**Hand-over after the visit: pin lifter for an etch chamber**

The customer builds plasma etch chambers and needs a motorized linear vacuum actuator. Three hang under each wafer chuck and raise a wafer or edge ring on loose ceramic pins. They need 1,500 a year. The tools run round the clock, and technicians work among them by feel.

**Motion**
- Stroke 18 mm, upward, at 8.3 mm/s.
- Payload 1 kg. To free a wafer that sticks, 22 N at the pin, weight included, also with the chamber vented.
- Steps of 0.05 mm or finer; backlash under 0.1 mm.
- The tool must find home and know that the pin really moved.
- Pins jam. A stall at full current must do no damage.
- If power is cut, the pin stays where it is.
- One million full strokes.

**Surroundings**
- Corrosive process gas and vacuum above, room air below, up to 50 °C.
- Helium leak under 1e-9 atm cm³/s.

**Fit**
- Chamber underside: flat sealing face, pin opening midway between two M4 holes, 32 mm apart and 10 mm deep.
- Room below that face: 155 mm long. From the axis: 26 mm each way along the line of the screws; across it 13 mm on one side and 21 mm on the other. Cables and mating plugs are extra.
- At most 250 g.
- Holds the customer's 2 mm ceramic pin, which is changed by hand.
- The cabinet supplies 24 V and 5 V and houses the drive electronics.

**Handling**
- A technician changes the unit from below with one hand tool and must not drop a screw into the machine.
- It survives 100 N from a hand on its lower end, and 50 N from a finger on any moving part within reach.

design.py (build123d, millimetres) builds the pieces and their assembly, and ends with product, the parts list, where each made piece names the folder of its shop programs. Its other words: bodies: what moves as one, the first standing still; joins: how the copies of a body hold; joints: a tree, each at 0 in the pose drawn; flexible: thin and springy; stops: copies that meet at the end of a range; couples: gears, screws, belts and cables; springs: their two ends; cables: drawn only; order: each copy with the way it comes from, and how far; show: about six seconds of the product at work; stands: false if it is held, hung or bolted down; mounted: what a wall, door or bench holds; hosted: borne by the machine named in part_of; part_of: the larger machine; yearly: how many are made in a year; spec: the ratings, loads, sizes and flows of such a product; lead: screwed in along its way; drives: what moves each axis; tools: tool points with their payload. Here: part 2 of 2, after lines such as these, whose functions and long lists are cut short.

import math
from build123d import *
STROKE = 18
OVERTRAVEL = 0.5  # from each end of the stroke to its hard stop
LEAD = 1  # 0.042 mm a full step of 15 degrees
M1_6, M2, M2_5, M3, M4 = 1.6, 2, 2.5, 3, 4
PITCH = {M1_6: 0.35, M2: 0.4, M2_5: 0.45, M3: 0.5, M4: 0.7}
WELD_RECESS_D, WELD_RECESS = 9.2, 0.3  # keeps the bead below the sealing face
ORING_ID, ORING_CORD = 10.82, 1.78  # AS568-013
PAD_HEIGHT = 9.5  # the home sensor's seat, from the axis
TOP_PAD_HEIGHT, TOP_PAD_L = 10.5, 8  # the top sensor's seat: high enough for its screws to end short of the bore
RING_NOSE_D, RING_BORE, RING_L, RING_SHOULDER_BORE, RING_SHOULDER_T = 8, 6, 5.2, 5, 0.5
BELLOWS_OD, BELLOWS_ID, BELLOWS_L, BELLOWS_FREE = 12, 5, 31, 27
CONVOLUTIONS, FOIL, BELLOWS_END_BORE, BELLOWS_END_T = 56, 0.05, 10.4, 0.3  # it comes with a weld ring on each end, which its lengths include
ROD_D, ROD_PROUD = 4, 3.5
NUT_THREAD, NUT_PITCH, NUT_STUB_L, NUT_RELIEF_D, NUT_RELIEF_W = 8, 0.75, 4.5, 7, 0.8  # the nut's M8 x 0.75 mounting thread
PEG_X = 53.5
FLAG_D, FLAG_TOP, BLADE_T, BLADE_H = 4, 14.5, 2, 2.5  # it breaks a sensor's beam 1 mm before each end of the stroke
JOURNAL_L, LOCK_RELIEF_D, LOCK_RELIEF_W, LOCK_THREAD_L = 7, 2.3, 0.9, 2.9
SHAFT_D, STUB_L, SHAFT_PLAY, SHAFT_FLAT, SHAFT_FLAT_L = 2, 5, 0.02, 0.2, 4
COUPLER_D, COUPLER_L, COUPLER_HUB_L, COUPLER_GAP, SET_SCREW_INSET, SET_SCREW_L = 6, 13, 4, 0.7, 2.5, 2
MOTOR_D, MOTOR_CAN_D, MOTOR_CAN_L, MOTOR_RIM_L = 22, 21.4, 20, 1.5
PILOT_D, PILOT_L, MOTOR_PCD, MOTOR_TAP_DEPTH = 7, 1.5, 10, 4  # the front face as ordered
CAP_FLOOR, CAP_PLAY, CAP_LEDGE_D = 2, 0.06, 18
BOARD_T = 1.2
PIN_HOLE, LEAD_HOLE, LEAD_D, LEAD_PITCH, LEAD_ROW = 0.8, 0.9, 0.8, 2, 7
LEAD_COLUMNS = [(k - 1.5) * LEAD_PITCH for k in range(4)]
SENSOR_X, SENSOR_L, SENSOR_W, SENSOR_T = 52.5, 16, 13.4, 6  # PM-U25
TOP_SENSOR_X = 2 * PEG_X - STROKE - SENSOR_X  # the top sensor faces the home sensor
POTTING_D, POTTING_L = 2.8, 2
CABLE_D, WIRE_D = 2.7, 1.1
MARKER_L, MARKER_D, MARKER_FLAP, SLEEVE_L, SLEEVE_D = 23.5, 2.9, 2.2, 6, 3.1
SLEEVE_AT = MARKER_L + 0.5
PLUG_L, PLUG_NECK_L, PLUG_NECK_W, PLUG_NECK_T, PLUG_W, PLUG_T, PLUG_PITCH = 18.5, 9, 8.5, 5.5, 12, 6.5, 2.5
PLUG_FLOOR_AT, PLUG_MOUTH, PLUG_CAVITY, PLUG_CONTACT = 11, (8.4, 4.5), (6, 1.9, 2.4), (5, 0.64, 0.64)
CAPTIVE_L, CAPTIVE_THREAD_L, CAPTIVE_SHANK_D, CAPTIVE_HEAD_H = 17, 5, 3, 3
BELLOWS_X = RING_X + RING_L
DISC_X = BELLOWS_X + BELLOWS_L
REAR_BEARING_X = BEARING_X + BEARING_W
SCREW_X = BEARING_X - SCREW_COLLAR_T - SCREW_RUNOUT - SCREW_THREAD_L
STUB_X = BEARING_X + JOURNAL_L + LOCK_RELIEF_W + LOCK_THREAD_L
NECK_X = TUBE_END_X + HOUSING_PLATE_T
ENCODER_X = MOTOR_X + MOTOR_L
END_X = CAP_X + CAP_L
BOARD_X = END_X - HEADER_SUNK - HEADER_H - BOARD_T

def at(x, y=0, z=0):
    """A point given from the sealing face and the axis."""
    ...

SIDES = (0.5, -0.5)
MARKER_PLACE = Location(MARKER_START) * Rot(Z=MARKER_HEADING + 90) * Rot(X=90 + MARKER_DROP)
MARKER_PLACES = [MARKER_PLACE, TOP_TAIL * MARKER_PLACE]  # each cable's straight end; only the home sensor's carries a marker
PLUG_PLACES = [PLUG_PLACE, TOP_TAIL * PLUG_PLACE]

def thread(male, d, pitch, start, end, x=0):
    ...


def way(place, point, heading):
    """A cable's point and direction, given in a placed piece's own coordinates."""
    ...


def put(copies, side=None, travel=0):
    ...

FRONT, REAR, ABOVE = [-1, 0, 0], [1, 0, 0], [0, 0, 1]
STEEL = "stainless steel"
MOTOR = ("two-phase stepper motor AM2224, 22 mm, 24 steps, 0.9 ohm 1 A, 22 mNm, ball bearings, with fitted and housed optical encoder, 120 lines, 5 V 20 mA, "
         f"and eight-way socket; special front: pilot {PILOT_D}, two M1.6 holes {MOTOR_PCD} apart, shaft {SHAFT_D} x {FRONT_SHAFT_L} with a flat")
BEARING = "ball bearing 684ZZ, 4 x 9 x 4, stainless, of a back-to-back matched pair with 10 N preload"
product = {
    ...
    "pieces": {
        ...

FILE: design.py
        "Lead screw": {"bought": "rolled lead screw Tr4 x 1, stainless, with machined ends, PFPE greased", "material": "stainless steel 303", "finish": STEEL,
                       "threads": [thread(True, M3, PITCH[M3], STUB_X - SCREW_X - LOCK_THREAD_L, STUB_X - SCREW_X)]},
        "Lead nut": {"bought": "thread-mount lead nut Tr4 x 1, PEEK, M8 x 0.75, 44 N running, 90 N static, backlash under 0.064", "material": "PEEK",
                     "finish": "#b8a684 plastic", "grams": 0.5, "threads": [thread(True, NUT_THREAD, NUT_PITCH, NUT_STUB_L - NUT_RELIEF_W, 0)]},
        "Coupler": {"bought": f"helical beam coupling {COUPLER_D} x {COUPLER_L}, bores 2 and 2, 0.05 Nm, for 0.1 offset and 0.15 end float",
                    "material": "aluminium 7075-T6", "finish": "aluminium", "threads": [
                        {"male": False, "d": M1_6, "pitch": PITCH[M1_6], "from": [0, COUPLER_D / 2, z], "to": [0, SHAFT_D / 2, z]}
                        for z in (SET_SCREW_INSET, COUPLER_L - SET_SCREW_INSET)]},
        "Pin clip": {"bought": "split spring sleeve 2.5 x 4 with six fingers, for a 2 mm pin", "material": "stainless spring steel 301", "finish": STEEL, "flexible": True},
        "Retaining ring": {"bought": "internal retaining ring without lugs for a 6 mm bore, 0.3 thick", "material": "stainless spring steel 301", "finish": STEEL, "flexible": True},
        "Bearing inner ring": {"bought": BEARING, "material": "stainless steel 420", "finish": STEEL},
        "Bearing outer ring": {"bought": BEARING, "material": "stainless steel 420", "finish": STEEL},
        "Lock nut": {"bought": "ISO4032 M3", "finish": STEEL},
        "Set screw": {"bought": "ISO4026 M1.6x2", "finish": STEEL},
        "Neck washer": {"bought": "serrated safety washer M2.5, 4.8 x 0.6", "material": "stainless spring steel 301", "finish": STEEL},
        "Neck screw": {"bought": "ISO4762 M2.5x8", "finish": STEEL},
        "Motor stator": {"bought": MOTOR, "material": "mild steel S235", "finish": "black paint", "grams": 35, "threads": [
            thread(False, M1_6, PITCH[M1_6], 0, MOTOR_TAP_DEPTH, s * MOTOR_PCD) for s in SIDES]},
        "Motor rotor": {"bought": MOTOR, "material": "stainless steel 420", "finish": STEEL, "grams": 8},
        "Motor screw": {"bought": "ISO4762 M1.6x6", "finish": STEEL},
        "Encoder board": {"bought": MOTOR, "material": "FR4", "finish": "green plastic", "grams": 0.6},
        "Encoder disc": {"bought": MOTOR, "material": "aluminium 6061-T6", "finish": "aluminium", "grams": 0.1},
        "Motor socket": {"bought": MOTOR, "material": "PA6", "finish": "white plastic", "grams": 0.4},
        "Rear cap": {"bought": MOTOR, "material": "aluminium 6061-T6", "finish": "aluminium"},
        "Slotted sensor": {"bought": "slotted photoelectric sensor PM-U25 with cable, 5 to 24 V 15 mA", "material": "PBT-GF30", "finish": "#23262e plastic", "grams": 3},
        "Sensor washer": {"bought": "small washer M3 to ISO 7092, 6 x 0.5", "material": "stainless steel 304", "finish": STEEL},
        "Sensor screw": {"bought": "ISO7045 M3x10", "finish": STEEL},
        "Cable marker": {"bought": f"wrap-round cable marker tag, {MARKER_L} long", "material": "PET", "finish": "white plastic"},
        "Shrink sleeve": {"bought": "heat-shrink sleeve 3.2, 6 long", "material": "HDPE", "finish": "black plastic"},
        "Sensor plug": {"bought": "wire-to-wire plug, 3 ways, 2.5 mm pitch, 3 A, with crimp contacts", "material": "PA6", "finish": "#e4e8d2 plastic", "grams": 1.2},
        "Label": {"bought": "blank self-adhesive polyester label 37 x 10", "material": "PET", "finish": "white plastic"},
        "O-ring": {"bought": f"ORING {ORING_ID}x{ORING_CORD}", "material": "rubber FKM", "finish": "black rubber"},
        "Lock washer": {"bought": "split spring washer M4, 7 x 0.8", "material": "stainless spring steel 301", "finish": STEEL},
        "Captive screw": {"bought": f"captive low-head socket screw M4 x {CAPTIVE_L}, thread {CAPTIVE_THREAD_L} long", "material": "stainless steel 316", "finish": STEEL,
                          "hosted": True, "threads": [thread(True, M4, PITCH[M4], CAPTIVE_THREAD_L - CAPTIVE_L, -CAPTIVE_L)]},
    },
    "bodies": {
        "frame": ["Flange-1"],
        "rod": ["Rod-1", "Bellows end-2", "Pin clip-1", "Slider-1", "Lead nut-1", "Flag peg-1"],
        "spindle": ["Lead screw-1", "Bearing inner ring-1", "Bearing inner ring-2", "Lock nut-1", "Coupler-1", "Set screw-1", "Set screw-2",
                    "Motor rotor-1", "Encoder disc-1"],
    },
    "joins": [
        ["Bellows end-1", "Bellows ring-1", "weld"], ["Bellows end-2", "Rod-1", "weld"],  # laser, round each lip
        ["Bellows ring-1", "Flange-1", "weld"],  # laser, from the vacuum side
        ["Tube-1", "Flange-1", "weld"],  # laser, round the collar, with a stepped gauge pin through the slot into the peg's hole
        ["Pin clip-1", "Rod-1", "press"],  # it springs out against its socket
        # Medium thread locker on what turns, reverses or keeps a setting:
        ["Lock nut-1", "Lead screw-1", "glue"], ["Retainer-1", "Bearing housing-1", "glue"], ["Motor adapter-1", "Neck-1", "glue"],
        *[[f"{screw}-{k}", into, "glue"] for screw, into in (("Set screw", "Coupler-1"), ("Motor screw", "Motor stator-1"), ("Sensor screw", "Tube-1")) for k in (1, 2)],
        *[[f"Sensor screw-{k}", "Tube-1", "glue"] for k in (3, 4)],
        ["Lead nut-1", "Rod-1", "glue"],  # epoxy locks its mounting thread, which is tightened to 0.3 N m
        ["Flag peg-1", "Rod-1", "glue"],  # retaining compound; the hole's wall takes the loads, and none pulls the peg out
        ["Label-1", "Tube-1", "glue"],
    ],
    "joints": [
        {"name": "lift", "type": "slide", "on": "frame", "moves": "rod", "at": at(PEG_X), "axis": FRONT, "range": [-OVERTRAVEL, STROKE + OVERTRAVEL]},
        {"name": "spindle", "type": "hinge", "on": "frame", "moves": "spindle", "at": at(REAR_BEARING_X), "axis": REAR},
    ],
    "stops": [
        {"joint": "lift", "at": -OVERTRAVEL, "between": ["Lead nut-1", "Bearing housing-1"]},
        {"joint": "lift", "at": STROKE + OVERTRAVEL, "between": ["Slider-1", "Flange-1"]},
    ],
    "couples": [{"follows": "spindle", "drive": "lift", "ratio": 360 / LEAD, "between": ["Lead screw-1", "Lead nut-1"]}],
    "springs": [{"copy": "Bellows-1", "from": ["frame", at(BELLOWS_X + BELLOWS_END_T)], "to": ["rod", at(DISC_X - BELLOWS_END_T)]}],
    # With PFPE grease the screw is 44% efficient and locks itself: 10 mN m running give 27 N, and a stall at 22 mN m gives 60 N.
    # In use the rod points up. At the top, bellows and moving mass ask 2.4 N, which leaves over 24 N at the tip, and 5.7 N more under vacuum.
    "drives": [{"joint": "lift", "by": ["Motor stator-1", "Motor rotor-1"], "rated": 27, "peak": 60, "speed": 8.3, "brake": False}],
    "tools": [{"on": "Rod-1", "at": at(-ROD_PROUD), "payload_kg": 1}],  # an estimate: a third of an edge ring, with room for a wafer that sticks
    # Rails, both from the process tool's cabinet, whose interlock and stop button cut the first:
    #   24 V current-controlled stepper driver, 1 A a phase: motor socket (3 A a pin), encoder board, four 26 AWG leads, windings A and B.
    #   5 V, 50 mA: motor socket, encoder board, read head (channels A and B go back to the driver's counter);
    #   and, for each slotted sensor, plug and pigtail (brown plus, blue zero; black goes back to the driver's home or top input).
    "cables": [
        {"d": CABLE_D, "finish": "black rubber", "through": [
            ["frame", at(SENSOR_X + SENSOR_L - POTTING_L, 0, PAD_HEIGHT + SENSOR_T / 2), REAR],
            ["frame", at(SENSOR_X + SENSOR_L + POTTING_L, 0, PAD_HEIGHT + SENSOR_T / 2), REAR],
            ["frame", at(78.7, -3.4, 12.6), [0.65, -0.76, 0]],
            ["frame", at(81.6, -12, 11.8), [0, -1, -0.15]],
            way(MARKER_PLACE, (0, 0, 0), (0, 0, 1)), way(MARKER_PLACE, (0, 0, SLEEVE_AT + SLEEVE_L), (0, 0, 1))]},
        {"d": CABLE_D, "finish": "black rubber", "through": [  # the top sensor's passes above the flange's edge
            ["frame", at(TOP_SENSOR_X - SENSOR_L + POTTING_L, 0, TOP_PAD_HEIGHT + SENSOR_T / 2), FRONT],
            ["frame", at(TOP_SENSOR_X - SENSOR_L - POTTING_L, 0, TOP_PAD_HEIGHT + SENSOR_T / 2), FRONT],
            ["frame", at(10.3, 3.4, 13.6), [-0.65, 0.76, 0]],
            ["frame", at(7.4, 12, 13), [0, 1, -0.2]],
            way(MARKER_PLACES[1], (0, 0, 0), (0, 0, 1)), way(MARKER_PLACES[1], (0, 0, SLEEVE_AT + SLEEVE_L), (0, 0, 1))]},
        *[{"d": WIRE_D, "finish": finish, "through": [
            way(tag, (*core, SLEEVE_AT + SLEEVE_L), (0, 0, 1)),
            way(end, (0, cavity * PLUG_PITCH, 0), (1, 0, 0)), way(end, (PLUG_CAVITY[0], cavity * PLUG_PITCH, 0), (1, 0, 0))]}
          for tag, end in zip(MARKER_PLACES, PLUG_PLACES) for finish, core, cavity in (("#6b3a2a plastic", (-0.55, 0.35), 1), ("black plastic", (0, -0.65), 0), ("#1c2a80 plastic", (0.55, 0.35), -1))],
        *[{"d": LEAD_D, "finish": f"{colour} plastic", "through": [["frame", at(x, y, LEAD_ROW), REAR] for x in (ENCODER_X, BOARD_X + BOARD_T)]}
          for y, colour in zip(LEAD_COLUMNS, ("brown", "red", "orange", "yellow"))],
    ],
    "order": [
        {"group": "capsule", "steps": [put(["Rod-1"]), put(["Bellows-1", "Bellows end-1", "Bellows end-2"], FRONT, 45), put(["Bellows ring-1"], FRONT, 12)]},
        put(["Flange-1"]), put(["@capsule"], REAR, 30), put(["Tube-1"], REAR, 55),  # each vacuum weld is helium tested before the next piece covers it
        put(["Rod bushing-1"], FRONT, 10), put(["Retaining ring-1"], FRONT, 8),  # a sleeve over the rod pushes both straight in
        put(["Pin clip-1"], FRONT, 8), put(["Slider-1"], REAR, 40), put(["Flag peg-1"], ABOVE, 12), put(["Lead nut-1"], REAR, 20),
        {"group": "cartridge", "steps": [
            {"group": "screw", "steps": [
                put(["Lead screw-1"]), put(["Bearing inner ring-1", "Bearing outer ring-1"], REAR, 20),
                put(["Bearing inner ring-2", "Bearing outer ring-2"], REAR, 15), put(["Lock nut-1"], REAR, 10)]},
            put(["Bearing housing-1"]), put(["@screw"], REAR, 45), put(["Retainer-1"], REAR, 10)]},
        {**put(["@cartridge"], REAR, 38), "lead": LEAD, "at": at(NECK_X)},  # the greased screw is turned into the nut, and left with its flat up
        put(["Neck-1"], REAR, 15), put(["Neck washer-1", "Neck washer-2"], REAR, 25), put(["Neck screw-1", "Neck screw-2"], REAR, 30),
        {"group": "drive", "steps": [
            put(["Motor stator-1", "Motor rotor-1", "Encoder disc-1", "Encoder board-1", "Motor socket-1", "Rear cap-1"]),
            put(["Coupler-1"], FRONT, 8), put(["Set screw-2"], ABOVE, 14), put(["Motor adapter-1"], FRONT, 20), put(["Motor screw-1", "Motor screw-2"], FRONT, 22)]},
        put(["@drive"], REAR, 18), put(["Set screw-1"], ABOVE, 14),  # the motor is stepped until the coupler's hole faces the window
        put(["Slotted sensor-1"], ABOVE, 10), put(["Sensor washer-1", "Sensor washer-2"], ABOVE, 5), put(["Sensor screw-1", "Sensor screw-2"], ABOVE, 14),
        put(["Slotted sensor-2"], ABOVE, 10), put(["Sensor washer-3", "Sensor washer-4"], ABOVE, 5), put(["Sensor washer-5", "Sensor washer-6"], ABOVE, 5),
        put(["Sensor screw-3", "Sensor screw-4"], ABOVE, 14),
        put(["Cable marker-1"], ABOVE, 20), put(["Shrink sleeve-1"], [0, -1, 0], 10),  # wrapped round the home sensor's cable, and slid along it
        put(["Sensor plug-1", "Sensor plug-2"], ABOVE, 20),  # their contacts are crimped on the three cores
        put(["Label-1"], [0, -1, -0.4], 5),
        put(["Lock washer-1", "Lock washer-2"], REAR, 5), put(["Captive screw-1", "Captive screw-2"], REAR, 20), put(["O-ring-1"], FRONT, 10),
    ],
    "show": [{"move": {"lift": 3}, "seconds": 0.8}, {"move": {"lift": 3}, "seconds": 0.4}, {"move": {"lift": STROKE}, "seconds": 2, "steady": True},
             {"move": {"lift": STROKE}, "seconds": 0.6}, {"move": {"lift": 0}, "seconds": 2.4, "steady": True}],
    "stands": False,
    "mounted": ["Flange-1", "Captive screw-1", "Captive screw-2"],
    "part_of": "wafer etch chamber",
    "spec": {
        "grams": 205,
        "volts": 24,
        "watts": 2,
        "work": [{"drive": "lift", "by": "motor", "out": "lift", "travel": STROKE, "newtons": 22, "rated": 27}],
        "flows": [{"of": "air", "bar": 1, "in": at(BELLOWS_X + 2, 0, (ROD_D + BELLOWS_ID) / 4),
                   "out": at(WELD_RECESS / 2, 0, (ROD_D + RING_BORE) / 4)}],  # the chamber pumps the bellows out
        "loads": [{"on": "Rod-1", "newtons": 87, "way": REAR, "at": at(-ROD_PROUD)},  # the hardest stall against a jammed pin
                  {"on": "Rear cap-1", "newtons": 100, "way": ABOVE, "at": at(END_X - CAP_FLOOR, 0, -MOTOR_D / 2)},  # a hand on the mounted unit
                  {"on": "Flag peg-1", "newtons": 50, "way": REAR, "at": at(PEG_X, 0, FLAG_TOP)}],  # a finger on the flag
    },
}
